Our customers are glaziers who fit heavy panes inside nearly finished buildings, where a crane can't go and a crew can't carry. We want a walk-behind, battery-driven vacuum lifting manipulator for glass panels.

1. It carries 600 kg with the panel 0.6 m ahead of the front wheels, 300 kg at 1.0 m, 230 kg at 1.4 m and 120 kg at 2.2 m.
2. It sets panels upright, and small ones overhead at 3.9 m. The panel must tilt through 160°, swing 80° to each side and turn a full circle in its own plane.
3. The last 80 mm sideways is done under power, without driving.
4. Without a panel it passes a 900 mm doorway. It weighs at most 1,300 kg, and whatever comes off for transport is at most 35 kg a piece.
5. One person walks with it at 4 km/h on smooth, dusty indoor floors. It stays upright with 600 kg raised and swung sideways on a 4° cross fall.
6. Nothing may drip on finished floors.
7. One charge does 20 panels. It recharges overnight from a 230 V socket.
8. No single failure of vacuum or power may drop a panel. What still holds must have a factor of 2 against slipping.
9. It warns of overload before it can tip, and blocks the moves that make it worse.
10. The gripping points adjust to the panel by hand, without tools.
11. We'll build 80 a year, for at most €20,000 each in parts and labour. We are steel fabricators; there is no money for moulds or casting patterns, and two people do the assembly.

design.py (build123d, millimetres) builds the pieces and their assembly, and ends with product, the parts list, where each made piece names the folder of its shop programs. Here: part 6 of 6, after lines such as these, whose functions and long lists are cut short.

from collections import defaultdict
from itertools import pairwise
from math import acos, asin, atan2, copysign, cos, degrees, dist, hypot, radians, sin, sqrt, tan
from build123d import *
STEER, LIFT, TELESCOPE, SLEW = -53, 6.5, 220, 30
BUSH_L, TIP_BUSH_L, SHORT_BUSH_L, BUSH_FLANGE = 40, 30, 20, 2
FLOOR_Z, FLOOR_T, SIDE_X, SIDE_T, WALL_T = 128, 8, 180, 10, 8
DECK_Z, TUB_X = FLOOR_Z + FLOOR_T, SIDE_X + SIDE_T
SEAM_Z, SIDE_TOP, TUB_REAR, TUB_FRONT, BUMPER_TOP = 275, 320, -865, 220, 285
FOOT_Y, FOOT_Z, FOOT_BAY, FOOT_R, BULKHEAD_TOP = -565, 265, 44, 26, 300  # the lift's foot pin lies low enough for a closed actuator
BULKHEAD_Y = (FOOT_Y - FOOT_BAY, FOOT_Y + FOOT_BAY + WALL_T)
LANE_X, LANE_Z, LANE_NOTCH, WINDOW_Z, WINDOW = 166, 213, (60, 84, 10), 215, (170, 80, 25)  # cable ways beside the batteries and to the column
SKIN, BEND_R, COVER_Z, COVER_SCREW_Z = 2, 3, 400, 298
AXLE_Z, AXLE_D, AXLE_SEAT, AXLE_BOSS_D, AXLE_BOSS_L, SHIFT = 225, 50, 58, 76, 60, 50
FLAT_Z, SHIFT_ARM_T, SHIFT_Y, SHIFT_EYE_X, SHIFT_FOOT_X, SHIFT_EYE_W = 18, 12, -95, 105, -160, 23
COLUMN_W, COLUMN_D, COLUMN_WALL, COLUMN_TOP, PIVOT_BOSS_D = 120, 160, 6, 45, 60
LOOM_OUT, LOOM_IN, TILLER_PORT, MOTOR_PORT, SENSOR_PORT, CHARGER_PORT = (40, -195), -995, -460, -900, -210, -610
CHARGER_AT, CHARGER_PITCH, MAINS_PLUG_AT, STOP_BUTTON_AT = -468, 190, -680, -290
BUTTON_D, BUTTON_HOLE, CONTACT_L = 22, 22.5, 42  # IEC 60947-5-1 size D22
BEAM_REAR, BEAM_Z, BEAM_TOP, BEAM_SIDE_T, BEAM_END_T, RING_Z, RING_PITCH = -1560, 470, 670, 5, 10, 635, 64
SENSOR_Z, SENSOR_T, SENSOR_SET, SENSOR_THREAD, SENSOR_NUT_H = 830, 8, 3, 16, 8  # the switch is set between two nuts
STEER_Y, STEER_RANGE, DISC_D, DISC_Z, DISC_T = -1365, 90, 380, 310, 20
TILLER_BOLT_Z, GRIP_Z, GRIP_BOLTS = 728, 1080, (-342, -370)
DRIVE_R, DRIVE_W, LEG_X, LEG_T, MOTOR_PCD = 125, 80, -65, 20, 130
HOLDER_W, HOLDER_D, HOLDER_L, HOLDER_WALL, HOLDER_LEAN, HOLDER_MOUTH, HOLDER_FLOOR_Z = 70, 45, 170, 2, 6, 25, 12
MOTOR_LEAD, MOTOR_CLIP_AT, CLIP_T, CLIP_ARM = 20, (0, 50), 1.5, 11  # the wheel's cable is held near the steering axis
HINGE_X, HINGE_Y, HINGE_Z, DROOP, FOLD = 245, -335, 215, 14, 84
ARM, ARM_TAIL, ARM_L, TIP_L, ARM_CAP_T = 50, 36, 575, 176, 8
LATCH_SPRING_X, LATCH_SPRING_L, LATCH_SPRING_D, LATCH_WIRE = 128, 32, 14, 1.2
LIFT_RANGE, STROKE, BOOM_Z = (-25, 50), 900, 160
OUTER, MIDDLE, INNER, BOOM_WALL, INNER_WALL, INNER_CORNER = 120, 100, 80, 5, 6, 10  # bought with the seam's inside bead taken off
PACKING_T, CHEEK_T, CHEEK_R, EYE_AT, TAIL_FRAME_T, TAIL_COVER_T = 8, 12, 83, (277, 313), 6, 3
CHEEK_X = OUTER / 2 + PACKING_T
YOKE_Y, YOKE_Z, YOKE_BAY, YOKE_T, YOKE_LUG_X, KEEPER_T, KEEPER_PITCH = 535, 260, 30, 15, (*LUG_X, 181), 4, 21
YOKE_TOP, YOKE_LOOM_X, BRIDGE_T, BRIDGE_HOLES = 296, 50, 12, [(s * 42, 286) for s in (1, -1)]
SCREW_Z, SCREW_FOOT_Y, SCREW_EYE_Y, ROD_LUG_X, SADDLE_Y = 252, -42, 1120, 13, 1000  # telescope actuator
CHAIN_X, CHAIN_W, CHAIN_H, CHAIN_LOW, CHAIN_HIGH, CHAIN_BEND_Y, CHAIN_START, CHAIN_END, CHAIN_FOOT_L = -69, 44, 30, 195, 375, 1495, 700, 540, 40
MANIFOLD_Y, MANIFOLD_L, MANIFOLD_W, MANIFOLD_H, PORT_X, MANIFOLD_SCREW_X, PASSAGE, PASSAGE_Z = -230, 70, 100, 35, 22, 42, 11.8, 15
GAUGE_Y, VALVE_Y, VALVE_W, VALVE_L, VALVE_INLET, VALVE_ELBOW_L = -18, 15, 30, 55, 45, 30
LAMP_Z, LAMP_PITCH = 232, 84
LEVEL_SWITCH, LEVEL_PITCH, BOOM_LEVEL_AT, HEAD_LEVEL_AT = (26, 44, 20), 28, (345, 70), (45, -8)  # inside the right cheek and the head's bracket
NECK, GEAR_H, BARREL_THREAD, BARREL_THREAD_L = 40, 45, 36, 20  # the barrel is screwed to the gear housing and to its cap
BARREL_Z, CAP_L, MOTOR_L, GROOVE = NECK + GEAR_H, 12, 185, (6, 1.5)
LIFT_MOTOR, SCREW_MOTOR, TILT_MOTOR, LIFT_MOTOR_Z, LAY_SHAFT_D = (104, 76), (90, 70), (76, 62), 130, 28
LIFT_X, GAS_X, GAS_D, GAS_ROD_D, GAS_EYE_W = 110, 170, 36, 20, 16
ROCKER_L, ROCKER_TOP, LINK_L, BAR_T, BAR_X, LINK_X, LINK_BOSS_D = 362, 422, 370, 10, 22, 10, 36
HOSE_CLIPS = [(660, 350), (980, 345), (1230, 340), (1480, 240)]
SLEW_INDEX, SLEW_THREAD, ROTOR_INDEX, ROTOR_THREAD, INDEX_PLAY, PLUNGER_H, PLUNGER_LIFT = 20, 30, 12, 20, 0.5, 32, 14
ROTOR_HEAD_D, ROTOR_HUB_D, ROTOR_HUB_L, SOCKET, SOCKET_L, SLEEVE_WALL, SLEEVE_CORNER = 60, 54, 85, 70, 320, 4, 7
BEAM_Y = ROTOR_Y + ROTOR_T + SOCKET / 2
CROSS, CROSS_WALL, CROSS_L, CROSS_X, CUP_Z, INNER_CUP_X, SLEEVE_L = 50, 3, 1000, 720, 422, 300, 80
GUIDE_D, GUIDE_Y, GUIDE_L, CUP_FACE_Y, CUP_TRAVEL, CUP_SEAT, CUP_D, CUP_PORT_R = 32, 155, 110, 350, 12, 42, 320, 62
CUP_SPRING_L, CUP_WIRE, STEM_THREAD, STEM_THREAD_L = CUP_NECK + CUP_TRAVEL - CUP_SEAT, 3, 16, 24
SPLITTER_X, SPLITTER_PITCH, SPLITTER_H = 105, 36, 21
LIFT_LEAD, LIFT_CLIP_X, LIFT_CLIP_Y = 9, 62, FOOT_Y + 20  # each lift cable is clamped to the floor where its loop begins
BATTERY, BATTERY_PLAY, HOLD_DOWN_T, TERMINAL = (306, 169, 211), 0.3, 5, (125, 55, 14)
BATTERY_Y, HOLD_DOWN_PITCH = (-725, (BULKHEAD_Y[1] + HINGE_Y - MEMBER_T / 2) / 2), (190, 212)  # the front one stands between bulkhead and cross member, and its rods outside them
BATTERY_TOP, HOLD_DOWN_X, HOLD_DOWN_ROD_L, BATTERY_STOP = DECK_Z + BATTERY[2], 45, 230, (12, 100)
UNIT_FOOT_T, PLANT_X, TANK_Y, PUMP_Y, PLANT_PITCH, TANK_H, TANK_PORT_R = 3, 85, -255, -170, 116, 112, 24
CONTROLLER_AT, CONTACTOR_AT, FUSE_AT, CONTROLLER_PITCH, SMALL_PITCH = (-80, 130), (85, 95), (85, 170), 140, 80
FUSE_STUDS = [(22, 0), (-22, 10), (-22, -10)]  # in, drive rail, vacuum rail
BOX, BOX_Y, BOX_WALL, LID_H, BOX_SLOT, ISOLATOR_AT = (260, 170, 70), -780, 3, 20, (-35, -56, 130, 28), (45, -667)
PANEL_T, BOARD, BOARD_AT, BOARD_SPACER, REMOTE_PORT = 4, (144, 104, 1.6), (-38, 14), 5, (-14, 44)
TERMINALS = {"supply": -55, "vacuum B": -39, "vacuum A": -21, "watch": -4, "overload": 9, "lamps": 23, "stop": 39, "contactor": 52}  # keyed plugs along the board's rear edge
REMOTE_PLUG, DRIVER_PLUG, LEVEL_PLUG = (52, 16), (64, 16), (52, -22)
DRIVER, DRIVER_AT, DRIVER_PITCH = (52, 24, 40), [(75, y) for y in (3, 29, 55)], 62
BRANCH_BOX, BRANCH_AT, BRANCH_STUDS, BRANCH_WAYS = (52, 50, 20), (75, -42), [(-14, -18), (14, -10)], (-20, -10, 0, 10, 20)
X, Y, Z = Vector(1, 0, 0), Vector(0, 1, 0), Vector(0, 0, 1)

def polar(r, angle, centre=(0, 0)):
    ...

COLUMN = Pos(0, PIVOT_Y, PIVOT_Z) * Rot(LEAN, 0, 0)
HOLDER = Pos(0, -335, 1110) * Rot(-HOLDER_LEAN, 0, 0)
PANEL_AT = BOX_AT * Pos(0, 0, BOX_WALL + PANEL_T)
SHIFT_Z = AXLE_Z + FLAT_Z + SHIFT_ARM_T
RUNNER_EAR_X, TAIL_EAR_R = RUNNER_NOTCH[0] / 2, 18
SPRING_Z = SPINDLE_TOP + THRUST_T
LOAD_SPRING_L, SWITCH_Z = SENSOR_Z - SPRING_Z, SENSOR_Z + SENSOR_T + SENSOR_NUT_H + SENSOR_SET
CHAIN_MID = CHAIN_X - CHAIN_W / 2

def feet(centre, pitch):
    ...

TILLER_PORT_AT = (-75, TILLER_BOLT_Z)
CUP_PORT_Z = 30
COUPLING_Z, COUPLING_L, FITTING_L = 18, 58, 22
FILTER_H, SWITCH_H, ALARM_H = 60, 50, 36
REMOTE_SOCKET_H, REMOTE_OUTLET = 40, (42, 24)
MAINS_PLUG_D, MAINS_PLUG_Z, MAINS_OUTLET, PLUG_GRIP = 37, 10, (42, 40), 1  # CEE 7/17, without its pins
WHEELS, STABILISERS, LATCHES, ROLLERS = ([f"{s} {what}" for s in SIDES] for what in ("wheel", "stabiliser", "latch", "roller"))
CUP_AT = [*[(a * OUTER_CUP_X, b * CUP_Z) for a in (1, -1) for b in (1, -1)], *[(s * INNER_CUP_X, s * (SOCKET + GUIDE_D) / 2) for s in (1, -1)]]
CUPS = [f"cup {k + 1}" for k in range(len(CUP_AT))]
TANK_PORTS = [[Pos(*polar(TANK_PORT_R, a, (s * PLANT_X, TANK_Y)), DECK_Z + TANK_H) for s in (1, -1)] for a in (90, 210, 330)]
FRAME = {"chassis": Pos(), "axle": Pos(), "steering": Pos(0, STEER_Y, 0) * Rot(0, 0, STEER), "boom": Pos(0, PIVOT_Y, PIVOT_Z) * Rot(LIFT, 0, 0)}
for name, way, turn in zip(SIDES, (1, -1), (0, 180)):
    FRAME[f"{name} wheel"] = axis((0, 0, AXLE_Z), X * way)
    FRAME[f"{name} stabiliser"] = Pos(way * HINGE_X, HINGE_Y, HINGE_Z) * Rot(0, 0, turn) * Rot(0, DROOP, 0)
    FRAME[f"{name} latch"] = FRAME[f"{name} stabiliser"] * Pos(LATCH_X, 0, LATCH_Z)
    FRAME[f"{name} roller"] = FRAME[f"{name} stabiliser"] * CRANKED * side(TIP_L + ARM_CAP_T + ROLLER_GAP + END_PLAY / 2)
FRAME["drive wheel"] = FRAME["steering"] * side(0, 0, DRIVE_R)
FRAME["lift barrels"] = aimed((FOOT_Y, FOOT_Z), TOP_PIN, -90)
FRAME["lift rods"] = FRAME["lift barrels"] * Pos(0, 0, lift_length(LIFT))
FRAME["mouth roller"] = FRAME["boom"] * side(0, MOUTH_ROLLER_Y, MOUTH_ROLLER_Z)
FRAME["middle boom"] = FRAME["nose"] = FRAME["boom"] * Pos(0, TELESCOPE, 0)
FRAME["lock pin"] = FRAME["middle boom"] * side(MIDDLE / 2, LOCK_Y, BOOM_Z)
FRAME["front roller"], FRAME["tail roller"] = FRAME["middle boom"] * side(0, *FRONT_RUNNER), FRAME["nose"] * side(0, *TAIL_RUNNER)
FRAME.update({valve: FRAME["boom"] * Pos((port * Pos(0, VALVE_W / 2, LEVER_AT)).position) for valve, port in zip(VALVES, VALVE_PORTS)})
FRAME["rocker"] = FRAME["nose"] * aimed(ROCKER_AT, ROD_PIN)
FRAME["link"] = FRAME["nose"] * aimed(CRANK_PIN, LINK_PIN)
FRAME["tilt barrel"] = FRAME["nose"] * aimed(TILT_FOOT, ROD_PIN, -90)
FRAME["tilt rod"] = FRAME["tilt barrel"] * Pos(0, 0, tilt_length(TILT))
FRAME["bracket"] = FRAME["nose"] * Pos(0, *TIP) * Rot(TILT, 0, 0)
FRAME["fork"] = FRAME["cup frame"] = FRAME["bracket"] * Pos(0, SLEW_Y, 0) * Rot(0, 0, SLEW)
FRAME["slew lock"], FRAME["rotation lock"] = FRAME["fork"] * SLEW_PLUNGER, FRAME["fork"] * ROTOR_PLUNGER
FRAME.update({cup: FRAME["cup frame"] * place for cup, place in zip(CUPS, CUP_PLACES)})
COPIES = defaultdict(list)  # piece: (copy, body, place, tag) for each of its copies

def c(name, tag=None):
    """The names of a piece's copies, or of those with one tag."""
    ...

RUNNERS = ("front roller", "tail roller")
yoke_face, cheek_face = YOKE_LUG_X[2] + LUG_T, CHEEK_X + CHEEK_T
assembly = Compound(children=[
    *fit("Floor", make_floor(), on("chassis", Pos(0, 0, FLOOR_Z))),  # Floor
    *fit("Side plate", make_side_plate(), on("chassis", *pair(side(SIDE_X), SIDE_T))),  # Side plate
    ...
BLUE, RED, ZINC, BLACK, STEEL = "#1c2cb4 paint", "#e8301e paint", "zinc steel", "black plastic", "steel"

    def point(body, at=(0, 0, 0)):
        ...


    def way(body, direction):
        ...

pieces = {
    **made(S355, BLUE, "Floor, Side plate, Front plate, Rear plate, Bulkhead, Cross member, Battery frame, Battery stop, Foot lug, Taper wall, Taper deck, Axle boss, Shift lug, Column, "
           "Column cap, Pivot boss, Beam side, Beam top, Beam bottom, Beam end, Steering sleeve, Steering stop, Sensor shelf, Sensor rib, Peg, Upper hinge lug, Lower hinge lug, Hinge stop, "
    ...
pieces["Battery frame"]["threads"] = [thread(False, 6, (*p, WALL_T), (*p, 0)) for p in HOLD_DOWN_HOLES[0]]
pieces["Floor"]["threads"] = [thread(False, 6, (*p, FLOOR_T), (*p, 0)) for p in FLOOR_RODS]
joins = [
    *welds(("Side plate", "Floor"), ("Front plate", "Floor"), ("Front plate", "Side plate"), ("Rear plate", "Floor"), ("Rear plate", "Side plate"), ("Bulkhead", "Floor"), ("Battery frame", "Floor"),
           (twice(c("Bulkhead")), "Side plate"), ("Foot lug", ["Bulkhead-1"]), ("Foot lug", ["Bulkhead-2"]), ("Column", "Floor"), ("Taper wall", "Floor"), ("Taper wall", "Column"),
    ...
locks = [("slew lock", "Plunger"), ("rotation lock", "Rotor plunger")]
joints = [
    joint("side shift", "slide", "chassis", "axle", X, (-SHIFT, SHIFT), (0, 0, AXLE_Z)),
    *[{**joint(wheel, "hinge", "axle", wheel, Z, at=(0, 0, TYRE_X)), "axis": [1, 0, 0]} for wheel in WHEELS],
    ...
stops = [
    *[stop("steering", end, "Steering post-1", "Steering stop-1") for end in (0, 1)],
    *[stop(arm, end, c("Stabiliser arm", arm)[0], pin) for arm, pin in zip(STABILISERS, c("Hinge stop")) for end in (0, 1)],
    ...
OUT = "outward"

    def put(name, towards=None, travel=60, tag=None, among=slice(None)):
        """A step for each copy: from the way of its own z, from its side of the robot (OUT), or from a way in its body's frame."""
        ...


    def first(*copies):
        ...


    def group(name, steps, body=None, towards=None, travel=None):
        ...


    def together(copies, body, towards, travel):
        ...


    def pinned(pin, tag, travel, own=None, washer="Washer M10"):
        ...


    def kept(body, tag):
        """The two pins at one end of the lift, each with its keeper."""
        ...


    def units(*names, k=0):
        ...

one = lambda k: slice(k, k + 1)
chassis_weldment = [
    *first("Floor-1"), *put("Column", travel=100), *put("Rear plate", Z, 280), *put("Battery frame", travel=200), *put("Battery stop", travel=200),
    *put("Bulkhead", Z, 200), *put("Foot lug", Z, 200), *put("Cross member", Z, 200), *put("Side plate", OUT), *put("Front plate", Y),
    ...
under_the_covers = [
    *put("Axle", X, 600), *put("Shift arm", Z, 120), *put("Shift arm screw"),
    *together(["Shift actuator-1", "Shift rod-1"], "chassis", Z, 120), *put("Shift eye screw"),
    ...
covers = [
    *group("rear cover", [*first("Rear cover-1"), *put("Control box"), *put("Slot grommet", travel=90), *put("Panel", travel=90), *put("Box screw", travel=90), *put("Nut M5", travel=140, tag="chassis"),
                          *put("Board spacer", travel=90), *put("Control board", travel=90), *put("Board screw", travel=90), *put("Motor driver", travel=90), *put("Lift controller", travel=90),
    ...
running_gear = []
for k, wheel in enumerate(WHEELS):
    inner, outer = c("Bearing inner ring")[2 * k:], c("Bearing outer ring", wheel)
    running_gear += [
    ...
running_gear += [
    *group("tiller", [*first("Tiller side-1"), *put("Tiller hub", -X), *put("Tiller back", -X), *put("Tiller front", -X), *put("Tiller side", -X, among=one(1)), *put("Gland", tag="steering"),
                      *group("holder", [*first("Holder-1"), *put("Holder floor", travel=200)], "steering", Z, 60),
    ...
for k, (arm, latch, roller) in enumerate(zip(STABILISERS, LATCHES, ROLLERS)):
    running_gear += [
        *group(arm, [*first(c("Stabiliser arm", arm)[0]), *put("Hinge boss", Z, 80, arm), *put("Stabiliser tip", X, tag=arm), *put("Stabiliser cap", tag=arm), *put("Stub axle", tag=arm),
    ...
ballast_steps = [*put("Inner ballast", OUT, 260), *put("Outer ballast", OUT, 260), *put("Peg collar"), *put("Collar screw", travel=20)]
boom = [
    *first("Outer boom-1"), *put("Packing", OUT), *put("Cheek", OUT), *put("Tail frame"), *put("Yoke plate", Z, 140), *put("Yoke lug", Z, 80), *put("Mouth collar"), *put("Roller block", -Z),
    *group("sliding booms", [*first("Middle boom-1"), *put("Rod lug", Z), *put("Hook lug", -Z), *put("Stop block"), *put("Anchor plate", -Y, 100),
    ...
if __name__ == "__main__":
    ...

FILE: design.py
    # The gas springs go in empty and are charged once they are pinned; one is let down again before a pin of its side is drawn, while the other side's brake holds the boom
    lift = [
        *[step for k in (0, 1) for step in together(units("Lift drive", "Lift barrel", "Lift cap", "Lift rod", k=k), "lift barrels", Z, 200)],
        *[step for k in (0, 1) for step in together(units("Gas eye", "Gas cylinder", "Gas rod", k=k), "lift barrels", Z, 200)],
        *kept("chassis", "foot"), *put("Strap", Y, among=one(0)), *put("Strap", -Y, among=one(1)), *put("Strap bolt", travel=90), *put("Nut M6", tag="lift barrels"),
        *group("boom", boom, "boom", Z, 250), *put("Boom pin", travel=180), *put("Boom keeper"), *put("Screw M10", tag="pivot"), *put("Screw M6", tag="pivot"), *kept("boom", "yoke")]
    head = [
        *group("rocker", [*first("Nose boss-1"), *put("Rocker bar", OUT), *put("Pin bush", tag="rocker")], "rocker", Y, 260), *pinned("Nose pin", "rocker foot", 120),
        *group("bracket", [*first("Tip boss-1"), *put("Bracket plate", OUT), *put("Slew barrel", Y), *put("Slew sector", Y), *put("Tip bush"),
                           *put("Level switch", -Z, 80, "bracket"), *put("Level screw", tag="bracket"),
                           *[{"put": [copy], "path": [way("bracket", Z * s * (BUSH_L + 1)), way("bracket", Y * 90)]} for copy, s in zip(c("Flanged bush", "bracket"), (1, -1))]], "bracket", Y, 120),
        *pinned("Tip pin", "tip", 120, washer="End washer"),
        *group("link", [*first("Link plate-1"), *put("Link boss", -X), *put("Link plate", -X, among=one(1)), *put("Pin bush", tag="link")], "link", -Z, 100),
        *pinned("Link pin", "crank", 90, own="bracket"), *pinned("Link pin", "link top", 90, own="link top"),
        *together(units("Tilt drive", "Tilt barrel", "Tilt cap", "Tilt rod"), "tilt barrel", -Y, 180), *put("Tail spacer", Z), *pinned("Tail pin", "tail", 120),
        *put("Rocker spacer", Y), *pinned("Link pin", "rocker top", 90, own="rocker top"),
        *group("fork", [*first("Face disc-1"), *put("Rotor spindle", -Y, 130), *put("Upper fork", -Y), *put("Lower fork", -Y)], "fork", Y, 160),
        *put("Slew pin", -Z, 160), *put("End washer", tag="slew", travel=15), *put("Screw M10", tag="slew", travel=20), *put("Thrust washer", travel=120, among=one(0)),
        *group("rotor", [*first("Rotor disc-1"), *put("Rotor hub"), *put("Socket", Y, 100), *put("Rotor rib", Y, 90), *put("Weld nut", among=slice(2)),
                         *put("Spindle bush", tag="cup frame")], "fork", Y, 120),
        *put("Thrust washer", among=one(1)), *put("Rotor washer"), *put("Rotor dowel"), *put("Rotor bolt"),
        *[step for lock, name in locks for step in together([f"{name} body-1", f"{name} pin-1"], lock, Z, 40)],
        *put("Main bar", travel=150), *put("Bar bolt", travel=100), *put("Nut M8", tag="cup frame"), *put("Splitter"), *put("Splitter screw")]
    for k, outward in enumerate((X, -X)):
        head += [*group(f"inner holder {k + 1}", [*first(c("Bar sleeve", "inner")[k]), *put("Stem guide", Z * (1 - 2 * k), among=one(4 + k)), *put("Weld nut", among=one(2 + k))], "cup frame", outward, 560),
                 *group(f"cross arm {k + 1}", [*first(c("Bar sleeve", "outer")[k]), *put("Cross arm", Y, among=one(k)), *put("Weld nut", among=one(4 + k))], "cup frame", outward, 140)]
    for k, (x, z) in enumerate(CUP_AT[:4]):
        head += group(f"holder {k + 1}", [*first(c("Cup sleeve")[k]), *put("Stem guide", OUT, among=one(k)), *put("Weld nut", among=one(6 + k))], "cup frame", Z * copysign(1, z), 140)
    head += [*put("Bar spacer", OUT), *[step for k in range(4) for step in put("Arm spacer", Z * (-1) ** k, among=one(k))],
             *put("Bar end bolt", travel=90), *put("Arm end bolt", travel=90), *put("Nut M6", tag="cup frame"), *put("Clamp lever", travel=30), *put("Bar plug"), *put("Arm plug")]
    for k, cup in enumerate(CUPS):
        head += [*group(cup, [*first(*c("Cup plate", cup), *c("Cup seal", cup)), *put("Cup coupling", tag=cup), *put("Stem", tag=cup), *put("Cup spring", travel=170, among=one(k))], cup, -Z, 140),
                 *put("Washer M10", tag=cup), *put("Screw M10", tag=cup)]
    # Each weldment is welded, bored and coated as a whole before anything is screwed or pressed to it; cables and hoses are drawn only, and have no steps
    order = [*chassis_weldment, *under_the_covers, *covers, *running_gear, *ballast_steps, *lift, *head]

    show = [{"move": {"steering": -STEER, "slew lock": PLUNGER_LIFT, "rotation lock": PLUNGER_LIFT}, "seconds": 0.8},
            {"move": {"slew": -SLEW, "roll": 600, "travel": -round(degrees(600 / DRIVE_R))}, "seconds": 1.2},
            {"move": {"lift": 38, "tilt": -38, "telescope": 500}, "seconds": 1.6},
            {"move": {"rotation": 90, "side shift": SHIFT}, "seconds": 1.2},
            {"move": {"tilt": 52, "side shift": -SHIFT}, "seconds": 1.4},
            {"move": {"lift": 0, "tilt": 0, "telescope": 0, "side shift": 0, "rotation": 0}, "seconds": 1.6}]

    def lead(d, finish, *runs):
        """A cable or hose, run by run: (body, corner, corner, ...). Corners bend at three diameters, or at the radius that is their fourth figure."""
        corners = [(body, Vector(point(body, tuple(at)[:3])), (*at, 3.1 * d)[3]) for body, *run in runs for at in run]
        legs = [b[1] - a[1] for a, b in pairwise(corners)]
        through = [(*corners[0][:2], legs[0])]
        for k, ((body, here, r), (come, go)) in enumerate(zip(corners[1:], pairwise(legs))):
            back = min(r * tan(radians(come.get_angle(go)) / 2), come.length * (0.49 if k else 0.98), go.length * (0.49 if k < len(legs) - 2 else 0.98))
            through += [(body, here - come.normalized() * back, come), (body, here + go.normalized() * back, go)] if back > 0.5 else [(body, here, go)]
        through.append((*corners[-1][:2], legs[-1]))
        return {"d": d, "finish": finish, "through": [[body, [round(v, 2) for v in at], [round(v, 4) for v in to.normalized()]] for body, at, to in through]}

    # Routes under the covers and inside the column
    GAP_Y, SLOT_Y, INNER_LANE, OUTER_LANE, LOOP = TUB_REAR + 25, BOX_Y + BOX_SLOT[1], LANE_X - 6, LANE_X + 7, 400
    BOARD_Z, DRIVER_Z, TERMINAL_Z = PANEL_AT.position.Z + BOARD_SPACER + BOARD[2], PANEL_AT.position.Z + DRIVER[2], BATTERY_TOP + 9
    SHEATH, RED_CORE, HOSES = "black rubber", "red plastic", ("#1e8fe0 plastic", BLACK)

    def lane(x, z, y):
        """From the gap behind the batteries forward beside them."""
        return [(x, GAP_Y, z), (x, y, z)]

    def from_board(terminal, z, off=0):
        x = BOARD_AT[0] + TERMINALS[terminal] + off
        return [(x, BOX_Y + BOARD_AT[1] - BOARD[1] / 2 + 5, BOARD_Z + 4), (x, SLOT_Y, BOARD_Z + 4), (x, GAP_Y, z)]

    def on_driver(k, x, y=0, z=0):
        return DRIVER_AT[k][0] + x, BOX_Y + DRIVER_AT[k][1] + y, DRIVER_Z + z

    def on_branch(x, y, z=0):
        return BRANCH_AT[0] + x, BOX_Y + BRANCH_AT[1] + y, PANEL_AT.position.Z + BRANCH_BOX[2] + z

    def into_slot(start, top, x, z):
        """Up from a terminal in the box, across it, and down through its slot."""
        return [start, (*start[:2], top), (x, SLOT_Y - 5, top), (x, GAP_Y, z)]

    def from_driver(k, channel, x, z):
        return into_slot(on_driver(k, 10 * channel - 21), DRIVER_Z + 32, x, z)

    def from_level_plug(channel, x):
        return into_slot((BOARD_AT[0] + LEVEL_PLUG[0] + 10 * channel - 5, BOX_Y + BOARD_AT[1] + LEVEL_PLUG[1], BOARD_Z + 8), BOARD_Z + 28, x, 246)

    def in_column(*corners):
        return [(*(COLUMN * Pos(at[:3])).position, *at[3:]) for at in corners]

    def riser(x, rise, y, top):
        """In at the column's foot, and up inside it."""
        return in_column((x, COLUMN_D / 2 + 25, LOOM_IN + rise), (x, y, LOOM_IN + rise), (x, y, top))

    def loom(x, rise, way_out, off):
        """Up the column behind the stop button's contacts, and out at its side below the pivot."""
        y, z = LOOM_OUT[0] + off[0], LOOM_OUT[1] + off[1]
        return [*riser(x, rise, y - 20, z), *in_column((way_out * 48, y, z), (way_out * 125, y, z, 45))]

    def chain(off):
        apex = CHAIN_BEND_Y - TELESCOPE / 2 + (CHAIN_HIGH - CHAIN_LOW) / 2
        return [(CHAIN_MID + off, apex, z, LOOP) for z in (CHAIN_LOW, CHAIN_HIGH)]

    def along_boom(x, z, off, aside=0):
        """Between the telescope actuator and the left cheek, through the yoke, and into the chain."""
        return [*[(x, y, BOOM_Z + OUTER / 2 + 8) for y in (-110, YOKE_Y - 170)], *[(aside - YOKE_LOOM_X, YOKE_Y + y, z) for y in (-75, 60)], (CHAIN_MID + off, 685, CHAIN_LOW)]

    def along_nose(off, turn, x, rise):
        """Through the chain, round the nose's tail, and forward along its clips."""
        return [*chain(off), (CHAIN_MID + off, turn, CHAIN_HIGH, 60), (x + 2, turn, HOSE_CLIPS[0][1] + rise, 45), *[(x, y + run, z + rise, 60) for y, z in HOSE_CLIPS for run in (-25, 25)]]

    def stud(battery, s):
        return s * TERMINAL[0], BATTERY_Y[battery] + TERMINAL[1], TERMINAL_Z

    def beside(at, x=0, y=0, z=0):
        return at[0] + x, at[1] + y, at[2] + z

    def over_bay(z):
        """Over both bulkheads, between the left lift actuator and its gas spring."""
        return [(18 - LANE_X, FOOT_Y - 40, z), (18 - LANE_X, FOOT_Y + 5, z), (-INNER_LANE, BULKHEAD_Y[1], z)]

    def to_minus(y, z, end):
        """A return lead's way along the left lane and up to the front battery."""
        return [*lane(-INNER_LANE, z, FOOT_Y - 80), *over_bay(z), (-INNER_LANE, y, z), (-INNER_LANE, y + 25, TERMINAL_Z + end), beside(stud(1, -1), -7, -5, end)]

    fuse_block, tail_turn = (TERMINAL[0], BATTERY_Y[0] + TERMINAL[1] - 30, BATTERY_TOP + TERMINAL[2] + 14), CHAIN_END - 90
    clip_z = DISC_Z - CLIP_T - MOTOR_LEAD / 2
    isolator_z = COVER_Z + SKIN - 30
    fuse_in, fuse_out, vacuum_fuse = ((FUSE_AT[0] + x, FUSE_AT[1] + y, DECK_Z + 38) for x, y in FUSE_STUDS)
    contact_in, contact_out = ((CONTACTOR_AT[0] + s * 16, CONTACTOR_AT[1], DECK_Z + 84) for s in (-1, 1))
    minus, motor, _, plus = ((CONTROLLER_AT[0] + x, CONTROLLER_AT[1] - 35, DECK_Z + 47) for x in (-42, -14, 14, 42))
    port_z, socket_z, valve_y = BOOM_Z + OUTER / 2 + PASSAGE_Z, SOCKET / 2, MANIFOLD_Y + VALVE_Y
    valve_x, alarm_z = MANIFOLD_W / 2 + VALVE_INLET, BOOM_Z + OUTER / 2 + MANIFOLD_H + 24

    ahead, remote_y, remote_z = HINGE_Y + 45, BOX_Y + REMOTE_PORT[0], COVER_Z + SKIN + REMOTE_PORT[1]
    level_x, level_drop = LEVEL_SWITCH[2] / 2, LEVEL_SWITCH[1] / 2 + 8
    coil = [(150, -740, 545, LOOP), (20, -830, 585, LOOP), (-105, -940, 650, LOOP), (-125, -1050, 725, LOOP), (-110, -1200, 685, LOOP),
            *[(*polar(r, 360 * k / 6, (-165, -1370)), BEAM_TOP + 8 + k / 2, LOOP) for k, r in zip(range(2, 11), range(120, 84, -4))]]
    remote_lead = lead(7, SHEATH, ("chassis", (BOX[0] / 2 + REMOTE_OUTLET[1], remote_y + REMOTE_OUTLET[0], remote_z), (BOX[0] / 2 + REMOTE_OUTLET[1], remote_y + 95, remote_z, 40), *coil),
                       ("steering", (-60, -215, 760, LOOP), (-55, -270, 1050, LOOP), (-75, -320, 1390, LOOP), (-24, -312, 1400, LOOP),
                        tuple((HOLDER * Pos(-24, 0, HOLDER_FLOOR_Z + SKIN + 200)).position)))

    # Rails. Battery: 24 V 100 Ah from two 12 V blocks in series, through the isolator to the fuse holder, 25 mm2. Its post has a 160 A fuse, 1.6 times the next. Returns go to the minus post.
    #   Drive rail: 24 V, fused 100 A slow, behind the contactor. Traction controller 160 A for 10 s: wheel motor 52 A, peak 153 A, and its brake, 2 x 16 + 2 x 1 mm2; tiller head, 8 x 0.5 mm2.
    #     2 x 16 mm2 feed the branch fuses, and 2 x 2.5 mm2 go from there to each channel of three dual drivers: 25 A each for the two lift actuators, telescope and tilt (18 A), 10 A for
    #     the side shift (6 A). Each actuator's cable has 2 x 2.5 mm2 and the cores of its end switches; the lift's have four more for the Hall sensor, by which the lift controller keeps
    #     the two in step, and stops both at 2 mm of skew or when one stops.
    #   Vacuum rail: 24 V 6 A ahead of the contactor, 2 x 2.5 mm2 from its own 15 A fuse, so that a stop or a blown drive fuse leaves the pane held. The board has four fuses:
    #     5 A for each pump (2.5 A) with its tank's switch, 3 A for the controls, 2 A for the two lamps with sounders (0.15 A, 3 x 0.5 mm2) and the watch loop. No electric part can vent a cup.
    #   Back-up: a 9 V cell on the board drives both sounders (50 mA, 8 hours) when the alarm's rail fails while a valve stands at suction; tanks and check valves then keep the vacuum.
    #   Watch loop, 5 x 0.5 mm2: closed while both alarm switches read -0.65 bar at the cups' side of the valves, or both valves stand at release. Open, it sounds the alarm
    #     and blocks lift up, telescope out and tilt up. Two of its cores take the cell's plus through the valves' break contacts.
    #   Overload switch, 2 x 0.5 mm2: open, it sounds the alarm and blocks telescope out, and lift and tilt both ways. The level switches on boom and head, 4 x 0.5 mm2 each, then pass
    #     the way that leads away from level, which shortens the reach. Lift up passes only if the overload came while the boom was being lowered, which a relay remembers:
    #     a hanging pane can go back the way it came, and one that is too heavy stays on its rack.
    #   Stop circuit: the button on the column and the one on the remote control each break both leads of the contactor's coil, 0.5 A, which holds itself in from the start button;
    #     the brakes fall in without current.
    #   Charger: 230 V by its own cord, 24 V 12 A to the battery through the 20 A fuse on its post, 2 x 2.5 mm2.
    cables = [
        lead(10, RED_CORE, ("chassis", beside(fuse_block, -25, 0, 8), (-110, fuse_block[1], isolator_z + 11), (-110, BOX_Y, isolator_z + 5), (ISOLATOR_AT[0] + 12, BOX_Y, isolator_z + 5),
                            (ISOLATOR_AT[0] + 12, ISOLATOR_AT[1] - 4, isolator_z - 2))),  # with a loop that lets the cover be lifted off

        lead(10, RED_CORE, ("chassis", (ISOLATOR_AT[0] - 12, ISOLATOR_AT[1] - 4, isolator_z - 2), (ISOLATOR_AT[0] - 12, -745, 365), (OUTER_LANE, -745, 365), (OUTER_LANE, -710, 232),
                            (OUTER_LANE, ahead, 232), (OUTER_LANE, -120, 172), (OUTER_LANE, FUSE_AT[1], 172), beside(fuse_in, 5, 0, -6))),
        lead(10, RED_CORE, ("chassis", fuse_out, beside(fuse_out, z=85), beside(contact_in, z=39), contact_in)),
        lead(10, RED_CORE, ("chassis", contact_out, beside(contact_out, z=70), beside(plus, z=107), beside(plus, z=5))),
        lead(10, SHEATH, ("chassis", beside(stud(0, -1), -5, 8), (18 - LANE_X, -640, TERMINAL_Z), *over_bay(337), (-INNER_LANE, -470, 337), (-INNER_LANE, -408, 368),
                          (60, -400, 366), beside(stud(1, 1), -8, -4))),  # from battery to battery
        lead(10, SHEATH, ("chassis", beside(stud(1, -1), -3, 9), (-142, ahead - 15, TERMINAL_Z), (-142, ahead - 15, 158), (-OUTER_LANE, -180, 158), (-OUTER_LANE, 35, 158),
                          (-OUTER_LANE, *minus[1:]), beside(minus, -7))),
        *[lead(4, colour, ("chassis", *start, (s * 22, GAP_Y, start[-1][2]), *riser(s * 22, 8, 48, CHARGER_PORT)[:2],
                           *in_column((s * 2, 48, CHARGER_PORT), (s * 2, 122, CHARGER_PORT), (s * 2, 122, CHARGER_AT - 86))))
          for s, colour, start in ((1, RED_CORE, [beside(fuse_block, 12, -15, 3), (TERMINAL[0] + 12, GAP_Y, fuse_block[2] + 3), (TERMINAL[0] + 12, GAP_Y, 236)]),
                                   (-1, SHEATH, [*to_minus(-430, 328, -3)[::-1], (-TERMINAL[0], GAP_Y, 328), (-80, GAP_Y, 236)]))],  # charger
        lead(6, SHEATH, ("chassis", *in_column((-52, COLUMN_D / 2 + 25, CHARGER_AT + 55), (-100, COLUMN_D / 2 + 30, CHARGER_AT + 50, 40), (-100, COLUMN_D / 2 + 50, CHARGER_AT - 90, LOOP),
                                               (-80, COLUMN_D / 2 + 85, MAINS_PLUG_AT + 10, LOOP), (-62, COLUMN_D / 2 + MAINS_OUTLET[1], MAINS_PLUG_AT, LOOP),
                                               (-MAINS_OUTLET[0], COLUMN_D / 2 + MAINS_OUTLET[1], MAINS_PLUG_AT)))),  # its mains cord
        lead(MOTOR_LEAD, SHEATH, ("chassis", beside(motor, 0, -7, 5), (motor[0], -30, 184), (-LANE_X - 3, -135, 184), (-LANE_X - 3, -200, 184), (-LANE_X - 3, ahead, 217), (-LANE_X - 3, GAP_Y, 217),
                          (-12, GAP_Y - 4, 214), *in_column((0, 0, LOOM_IN - 12), (0, -18, MOTOR_PORT), (0, -175, MOTOR_PORT)), (85, -1185, 130, LOOP)),
             ("steering", (0, 280, 150, LOOP), (0, 240, clip_z), (0, -110, clip_z), (-135, -110, clip_z), (-135, 0, DRIVE_R), (LEG_X - 6, 0, DRIVE_R))),  # wheel motor and brake
        lead(8, SHEATH, ("chassis", (CONTROLLER_AT[0] + 20, CONTROLLER_AT[1] - 53, 160), (CONTROLLER_AT[0] + 20, -50, 160), (-OUTER_LANE, -125, 233), *lane(-OUTER_LANE, 233, -200)[::-1],
                         (-20, GAP_Y, 233), *riser(-20, -2, 22, TILLER_PORT)[:2], *in_column((0, 22, TILLER_PORT), (0, -135, TILLER_PORT)), (-200, -1230, 700, LOOP), (-215, -1290, 800, LOOP)),
             ("steering", (-125, *TILLER_PORT_AT, LOOP), (0, *TILLER_PORT_AT), (0, -180, TILLER_BOLT_Z, 140), (0, -294, GRIP_Z), (0, -327, GRIP_Z))),  # tiller head
        lead(8, SHEATH, ("chassis", *into_slot(on_branch(*BRANCH_STUDS[0], 8), DRIVER_Z + 16, -68, 312), *to_minus(-408, 312, 6))),  # minus bar
        lead(8, RED_CORE, ("chassis", *into_slot(on_branch(*BRANCH_STUDS[1], 8), DRIVER_Z + 24, -20, 221), (OUTER_LANE, GAP_Y, 221), (OUTER_LANE, ahead, 221), (INNER_LANE, -120, 176),
                           (INNER_LANE, 35, 176), (INNER_LANE, CONTACTOR_AT[1], 214), beside(contact_out, 5, 0, -6))),  # branch fuses
        *[lead(6, SHEATH, ("chassis", on_branch(x, 4), (*on_branch(x, 4)[:2], DRIVER_Z + 21), on_driver(k, off, z=21), on_driver(k, off)))
          for x, k, off in zip(BRANCH_WAYS, (0, 0, 1, 1, 2), range(-3, 22, 6))],  # from each fuse to its channel
        *[lead(LIFT_LEAD, SHEATH, ("chassis", *from_driver(1, s > 0, x, 183), *lane(s * INNER_LANE, 183, FOOT_Y),
                                   *[(s * run, LIFT_CLIP_Y, DECK_Z + CLIP_T + LIFT_LEAD / 2) for run in (110, 15)], (s * 15, LIFT_CLIP_Y, 400)),
               ("lift barrels", (s * 15, 60, 270, 80), (s * 20, LIFT_MOTOR[1], 440, 44), (s * LIFT_X, LIFT_MOTOR[1], 440, 44), (s * LIFT_X, LIFT_MOTOR[1], LIFT_MOTOR_Z + GEAR_H + MOTOR_L + 20)))
          for s, x in ((1, -32), (-1, -44))],
        lead(7, SHEATH, ("chassis", *from_driver(2, 0, -56, 222), *lane(INNER_LANE, 222, -240), (INNER_LANE, SHIFT_Y, SHIFT_Z + 58), (SHIFT_FOOT_X + 149, SHIFT_Y, SHIFT_Z + 58))),
        lead(9, SHEATH, ("chassis", *from_driver(0, 1, 8, 232), *loom(14, 2, 1, (-7, 0))),
             ("boom", (135, 20, -20, LOOP), (115, -110, 170, LOOP), (75, -110, 325, 60), (0, -60, 325), (0, SCREW_FOOT_Y + NECK, 325))),  # telescope
        lead(9, SHEATH, ("chassis", *from_driver(0, 0, -8, 232), *loom(-14, 6, -1, (8, 3))), ("boom", (-140, 40, -20, LOOP), (-115, -140, 130, LOOP), (-80, -172, 240, 50), *along_boom(-56, SCREW_Z, -3, -2)),
             ("nose", *chain(-3), (CHAIN_MID - 3, tail_turn + 10, CHAIN_HIGH, 60), (-30, tail_turn + 10, 500, 60)), ("tilt barrel", (0, TILT_MOTOR[1], -30), (0, TILT_MOTOR[1], NECK))),  # tilt
        *[lead(CHAIN_H, BLACK, ("boom", (CHAIN_MID + off, CHAIN_START + CHAIN_FOOT_L, CHAIN_LOW)), ("nose", *chain(off), (CHAIN_MID + off, CHAIN_END + CHAIN_FOOT_L, CHAIN_HIGH)))
          for off, _ in feet((0, 0), CHAIN_W - CHAIN_H)],  # the energy chain's links
        lead(4, SHEATH, ("chassis", *from_board("supply", 321, 2.5), *to_minus(-419, 321, 1))),
        lead(4, RED_CORE, ("chassis", *from_board("supply", 212, -2.5), *lane(INNER_LANE, 212, ahead), (INNER_LANE, -140, 150), (INNER_LANE, 132, 150), (vacuum_fuse[0], 132, 168),
                           beside(vacuum_fuse, 0, -5, -6))),
        lead(5, SHEATH, ("chassis", *from_board("contactor", 212), *lane(OUTER_LANE, 212, ahead), (OUTER_LANE, -120, 160), (CONTACTOR_AT[0], -70, 165), (CONTACTOR_AT[0], CONTACTOR_AT[1] - 22, 165))),
        lead(5, SHEATH, ("chassis", *from_board("stop", 240), *riser(-6, 20, 30, STOP_BUTTON_AT)[:2], *in_column((0, 12, STOP_BUTTON_AT), (0, COLUMN_D / 2 - COLUMN_WALL - CONTACT_L, STOP_BUTTON_AT)))),
        lead(5, "light grey plastic", ("chassis", *from_board("overload", 240), *riser(0, 22, 18, SENSOR_PORT)[:2], *in_column((0, -5, SENSOR_PORT), (0, -125, SENSOR_PORT)),
                                       (0, STEER_Y, 950, LOOP), (0, STEER_Y, SWITCH_Z + 72))),
        lead(5, SHEATH, ("chassis", *from_level_plug(0, -14), *loom(7, 26, 1, (-3, 11))),
             ("boom", (125, 210, -290, LOOP), (CHEEK_X - level_x, BOOM_LEVEL_AT[0], -130, LOOP), (CHEEK_X - level_x, BOOM_LEVEL_AT[0], BOOM_LEVEL_AT[1] - level_drop))),  # the boom's level switch
        lead(5, SHEATH, ("chassis", *from_level_plug(1, -26), *loom(-7, 27, -1, (1, 12))),
             ("boom", (-150, 40, -15, LOOP), (-125, -145, 130, LOOP), (-92, -160, 236, 50), *along_boom(-64, SCREW_Z + 6, 4.5, 7)),
             ("nose", *along_nose(4.5, tail_turn - 9, 66, 0), (80, 1606, 200, LOOP), (80, 1600, -70, LOOP)),
             ("bracket", (BAR_X - level_x, HEAD_LEVEL_AT[0], -170, LOOP), (BAR_X - level_x, HEAD_LEVEL_AT[0], HEAD_LEVEL_AT[1] - level_drop))),  # the head's level switch
        lead(5, SHEATH, ("chassis", *from_board("watch", 240), *loom(-26, 14, -1, (-6, -9))),
             ("boom", (-130, 60, -10, LOOP), (-100, -110, 140, LOOP), (-90, -150, alarm_z), (-PORT_X, -150, alarm_z), (-PORT_X, valve_y + 13, alarm_z))),  # watch loop
        lead(3, SHEATH, ("boom", (13 - PORT_X, valve_y, alarm_z), (PORT_X - 13, valve_y, alarm_z))),
        *[lead(3, SHEATH, ("boom", (s * (PORT_X + 13), valve_y, alarm_z), (s * (MANIFOLD_W / 2 + 12), valve_y, alarm_z), (s * (MANIFOLD_W / 2 + 12), valve_y, port_z + VALVE_W / 2))) for s in (1, -1)],
        lead(2, "stainless steel", ("lock pin", (0, -9, 16), (0, -60, 16, LOOP)), ("middle boom", (60, 1260, 0, LOOP), (RUNNER_EAR_X + WALL_T + 20, 1222, 53, LOOP), (RUNNER_EAR_X + WALL_T, 1222, 53))),  # lanyard
        *[lead(5, SHEATH, ("chassis", *from_board("lamps", 240, s * 4), *loom(s * 15, 20, s, (4, -10))),
               ("boom", (s * 125, 200, -280, LOOP), (s * (cheek_face + 15), EYE_AT[0], -60, LOOP), (s * (cheek_face + 15), EYE_AT[0], LAMP_Z - 48))) for s in (1, -1)],
        lead(6, SHEATH, ("chassis", (BOARD_AT[0] + REMOTE_PLUG[0], BOX_Y + BOARD_AT[1] + REMOTE_PLUG[1], BOARD_Z + 8), (BOARD_AT[0] + REMOTE_PLUG[0], BOX_Y + BOARD_AT[1] + REMOTE_PLUG[1], remote_z),
                         (BOARD_AT[0] + REMOTE_PLUG[0], remote_y, remote_z), (BOX[0] / 2 - BOX_WALL - 2, remote_y, remote_z))),
        remote_lead, {**remote_lead, "d": 15, "through": remote_lead["through"][3:2 * len(coil) + 6]},  # the remote control's lead, and its coils as one run
        *[lead(4, "light grey plastic", ("chassis", (BOARD_AT[0] + DRIVER_PLUG[0], BOX_Y + (y + 4 * (BOARD_AT[1] + DRIVER_PLUG[1])) / 5, BOARD_Z + 8),
                                         (BOARD_AT[0] + DRIVER_PLUG[0], BOX_Y + (y + 4 * (BOARD_AT[1] + DRIVER_PLUG[1])) / 5, DRIVER_Z - 8), (x - DRIVER[0] / 2, BOX_Y + y, DRIVER_Z - 8))) for x, y in DRIVER_AT],
    ]
    # Each vacuum circuit: pump, check valve, tank, hand valve, gauge, alarm switch, chain, distributor, and three cups on a diagonal. The rated load needs both:
    # at the alarm's -0.65 bar one alone holds 600 kg upright on dry glass with a factor of 1.1, only to set it down, and 330 kg with a factor of 2
    for k, (circuit, s, hose) in enumerate(zip("AB", (-1, 1), HOSES)):
        check, tap, switch = (tuple(ports[1 - k].position) for ports in TANK_PORTS)
        pump, head = (s * PLANT_X - 20, PUMP_Y, DECK_Z + 58), (s * PLANT_X + 30, PUMP_Y, DECK_Z + 92)
        mouth = [(x, CUP_FACE_Y - CUP_PORT_Z - COUPLING_Z, z + copysign(CUP_PORT_R + COUPLING_L, -z if abs(x) > CROSS_X else z)) for x, z in CUP_AT]
        outlet = [(SPLITTER_X, BEAM_Y + y, socket_z + SPLITTER_H + 10) for y in (-14, 0, 14)]
        on_frame = lambda *corners: ("cup frame", *[(s * at[0], at[1], s * at[2], *at[3:]) for at in corners])
        cables += [
            lead(6, SHEATH, ("chassis", *from_board(f"vacuum {circuit}", 243, -4), *lane(s * OUTER_LANE, 243, PUMP_Y + 20), beside(pump, 0, 20, 46), beside(pump, 0, 10, -2))),
            lead(5, SHEATH, ("chassis", *from_board(f"vacuum {circuit}", 231, 4), *lane(s * INNER_LANE, 231, switch[1]), (s * INNER_LANE, switch[1], 335), beside(switch, z=87), beside(switch, z=SWITCH_H))),
            lead(10, hose, ("chassis", head, beside(head, z=120), beside(check, z=100), beside(check, z=FILTER_H))),
            lead(10, hose, ("chassis", beside(tap, z=FITTING_L), beside(tap, z=125), (s * INNER_LANE, ahead, tap[2] + 125), *lane(s * INNER_LANE, 242, ahead)[::-1], (s * 24, GAP_Y, 242),
                            *loom(s * 24, 10 - 18 * k, s, (s * 7, 3))),
                 ("boom", (s * 125, 190, 40, LOOP), (s * 100, 40, 110, LOOP), (s * valve_x, -130, 60, LOOP), (s * valve_x, valve_y, 110, LOOP), (s * valve_x, valve_y, port_z - VALVE_ELBOW_L))),
            lead(10, hose, ("boom", (s * PORT_X, MANIFOLD_Y + MANIFOLD_L / 2 + FITTING_L, port_z), (s * PORT_X, -145, port_z), *along_boom(-45 + 11 * k, SCREW_Z - s * 13, s * 13, -2)),
                 ("nose", *along_nose(s * 13, tail_turn + 11 * k, 56, -s * 5.5), (70, 1600 - 11 * k, 200, LOOP), (75, 1570 - 11 * k, -260, LOOP)),
                 ("cup frame", *([(-200, 90, -370, LOOP), (-225, BEAM_Y + 14, -150, LOOP)] if s < 0 else [(-60, 70, -360, LOOP), (215, 85, -220, LOOP), (215, 85, socket_z + 10)]),
                  (s * 215, BEAM_Y + 14, s * (socket_z + 10)), (s * (SPLITTER_X + 35), BEAM_Y + 14, s * (socket_z + 10)))),
            lead(10, hose, on_frame(outlet[0], (*outlet[0][:2], 150, 80), (s * 560, 200, 120, LOOP), (*mouth[2 - 2 * k][:2], 150, LOOP), mouth[2 - 2 * k])),
            lead(10, hose, on_frame(outlet[1], (*outlet[1][:2], 130, 60), (-s * 470, 260, 130, LOOP), (-s * 600, 285, -140, LOOP), (*mouth[1 + 2 * k][:2], -170, LOOP), mouth[1 + 2 * k])),
            lead(10, hose, on_frame(outlet[2], (*outlet[2][:2], 105), (60, 265, 105), (-60, 275, -260, LOOP), (*mouth[5][:2], -270, LOOP), mouth[5])),
        ]

    product = {
        "name": "Glazing robot 600 kg",
        "yearly": 80,
        "pieces": pieces,
        "bodies": {body: [copy for copies in COPIES.values() for copy, own, _, _ in copies if own == body] for body in FRAME},
        "joins": joins,
        "joints": joints,
        "stops": stops,
        "loops": [{"between": ["lift rods", "boom"], "at": point("lift rods", (LIFT_X, 0, 0)), "axis": [1, 0, 0]},
                  {"between": ["link", "rocker"], "at": point("link", (0, LINK_L, 0)), "axis": [1, 0, 0]},
                  {"between": ["tilt rod", "rocker"], "at": point("tilt rod"), "axis": [1, 0, 0]}],
        "couples": [{"follows": "mouth roller", "drive": "telescope", "between": ["Mouth roller-1", "Middle boom-1"], "friction": True},
                    *[{"follows": name, "drive": "extension", "between": [*c("Extension roller", name), track], "friction": True} for name, track in zip(RUNNERS, ("Inner boom-1", "Middle boom-1"))]],
        "springs": [*[{"copy": c("Latch spring", arm)[0], "from": [arm, point(arm, (LATCH_SPRING_X, 0, ARM / 2))],
                       "to": [latch, point(arm, (LATCH_SPRING_X, 0, ARM / 2 + LATCH_SPRING_L))]} for arm, latch in zip(STABILISERS, LATCHES)],
                    *[{"copy": spring, "from": [cup, point(cup, (0, 0, CUP_SEAT))], "to": ["cup frame", point(cup, (0, 0, CUP_SEAT + CUP_SPRING_L))]}
                      for cup, spring in zip(CUPS, c("Cup spring"))],
                    {"copy": "Overload spring-1", "from": ["steering", point("steering", (0, 0, SPRING_Z))], "to": ["chassis", point("steering", (0, 0, SENSOR_Z))]}],
        "drives": [
            {"joint": "travel", "by": ["Drive motor-1", "Drive tyre-1"], "rated": 85, "peak": 250, "speed": 630, "brake": True},
            {"joint": "side shift", "by": ["Shift actuator-1", "Shift rod-1"], "rated": 6000, "peak": 7500, "speed": 8, "brake": True},
            # Both actuators, 2 x 20 kN on the level boom's arm of 0.56 m; fully raised it is 0.33 m, and the two gas springs aren't counted
            {"joint": "lift", "by": ["Lift drive-1", "Lift rod-1"], "rated": 22500, "peak": 28000, "speed": 0.9, "brake": True},
            {"joint": "telescope", "by": ["Telescope drive-1", "Telescope rod-1"], "rated": 16000, "peak": 20000, "speed": 10, "brake": True},
            # 25 kN on the linkage's mean arm of 0.16 m; it is 0.2 m with the cups square to the boom and 0.06 m folded under
            {"joint": "tilt", "by": ["Tilt drive-1", "Tilt rod-1"], "rated": 4000, "peak": 4800, "speed": 2.3, "brake": True},
        ],
        # 600 kg drawn in; 300, 230 and 120 kg with the booms 450, 900 and 1800 out
        "tools": [{"on": "Socket-1", "at": point("cup frame", (0, CUP_FACE_Y, 0)), "payload_kg": 600}],
        "carries": [{"on": c("Cup plate"), "newtons": 5900}],
        "rolls": {"along": [0, 1, 0], "wheels": [[wheel, c("Tyre", wheel)[0]] for wheel in WHEELS]},
        "cables": cables,
        "order": order,
        "show": show,
        "spec": {"grams": 1100000,
                 "volts": 24,
                 # The pressure is 0.75 bar below the air's, and of each circuit only the way through valve and manifold is listed
                 "flows": [{"of": "air", "bar": 0.75, "in": point("boom", (s * PORT_X, MANIFOLD_Y + MANIFOLD_L / 2 + FITTING_L - 2, port_z)),
                            "out": point("boom", (s * valve_x, valve_y, port_z - VALVE_ELBOW_L + 2)), "bore": 8} for s in (1, -1)]},
    }
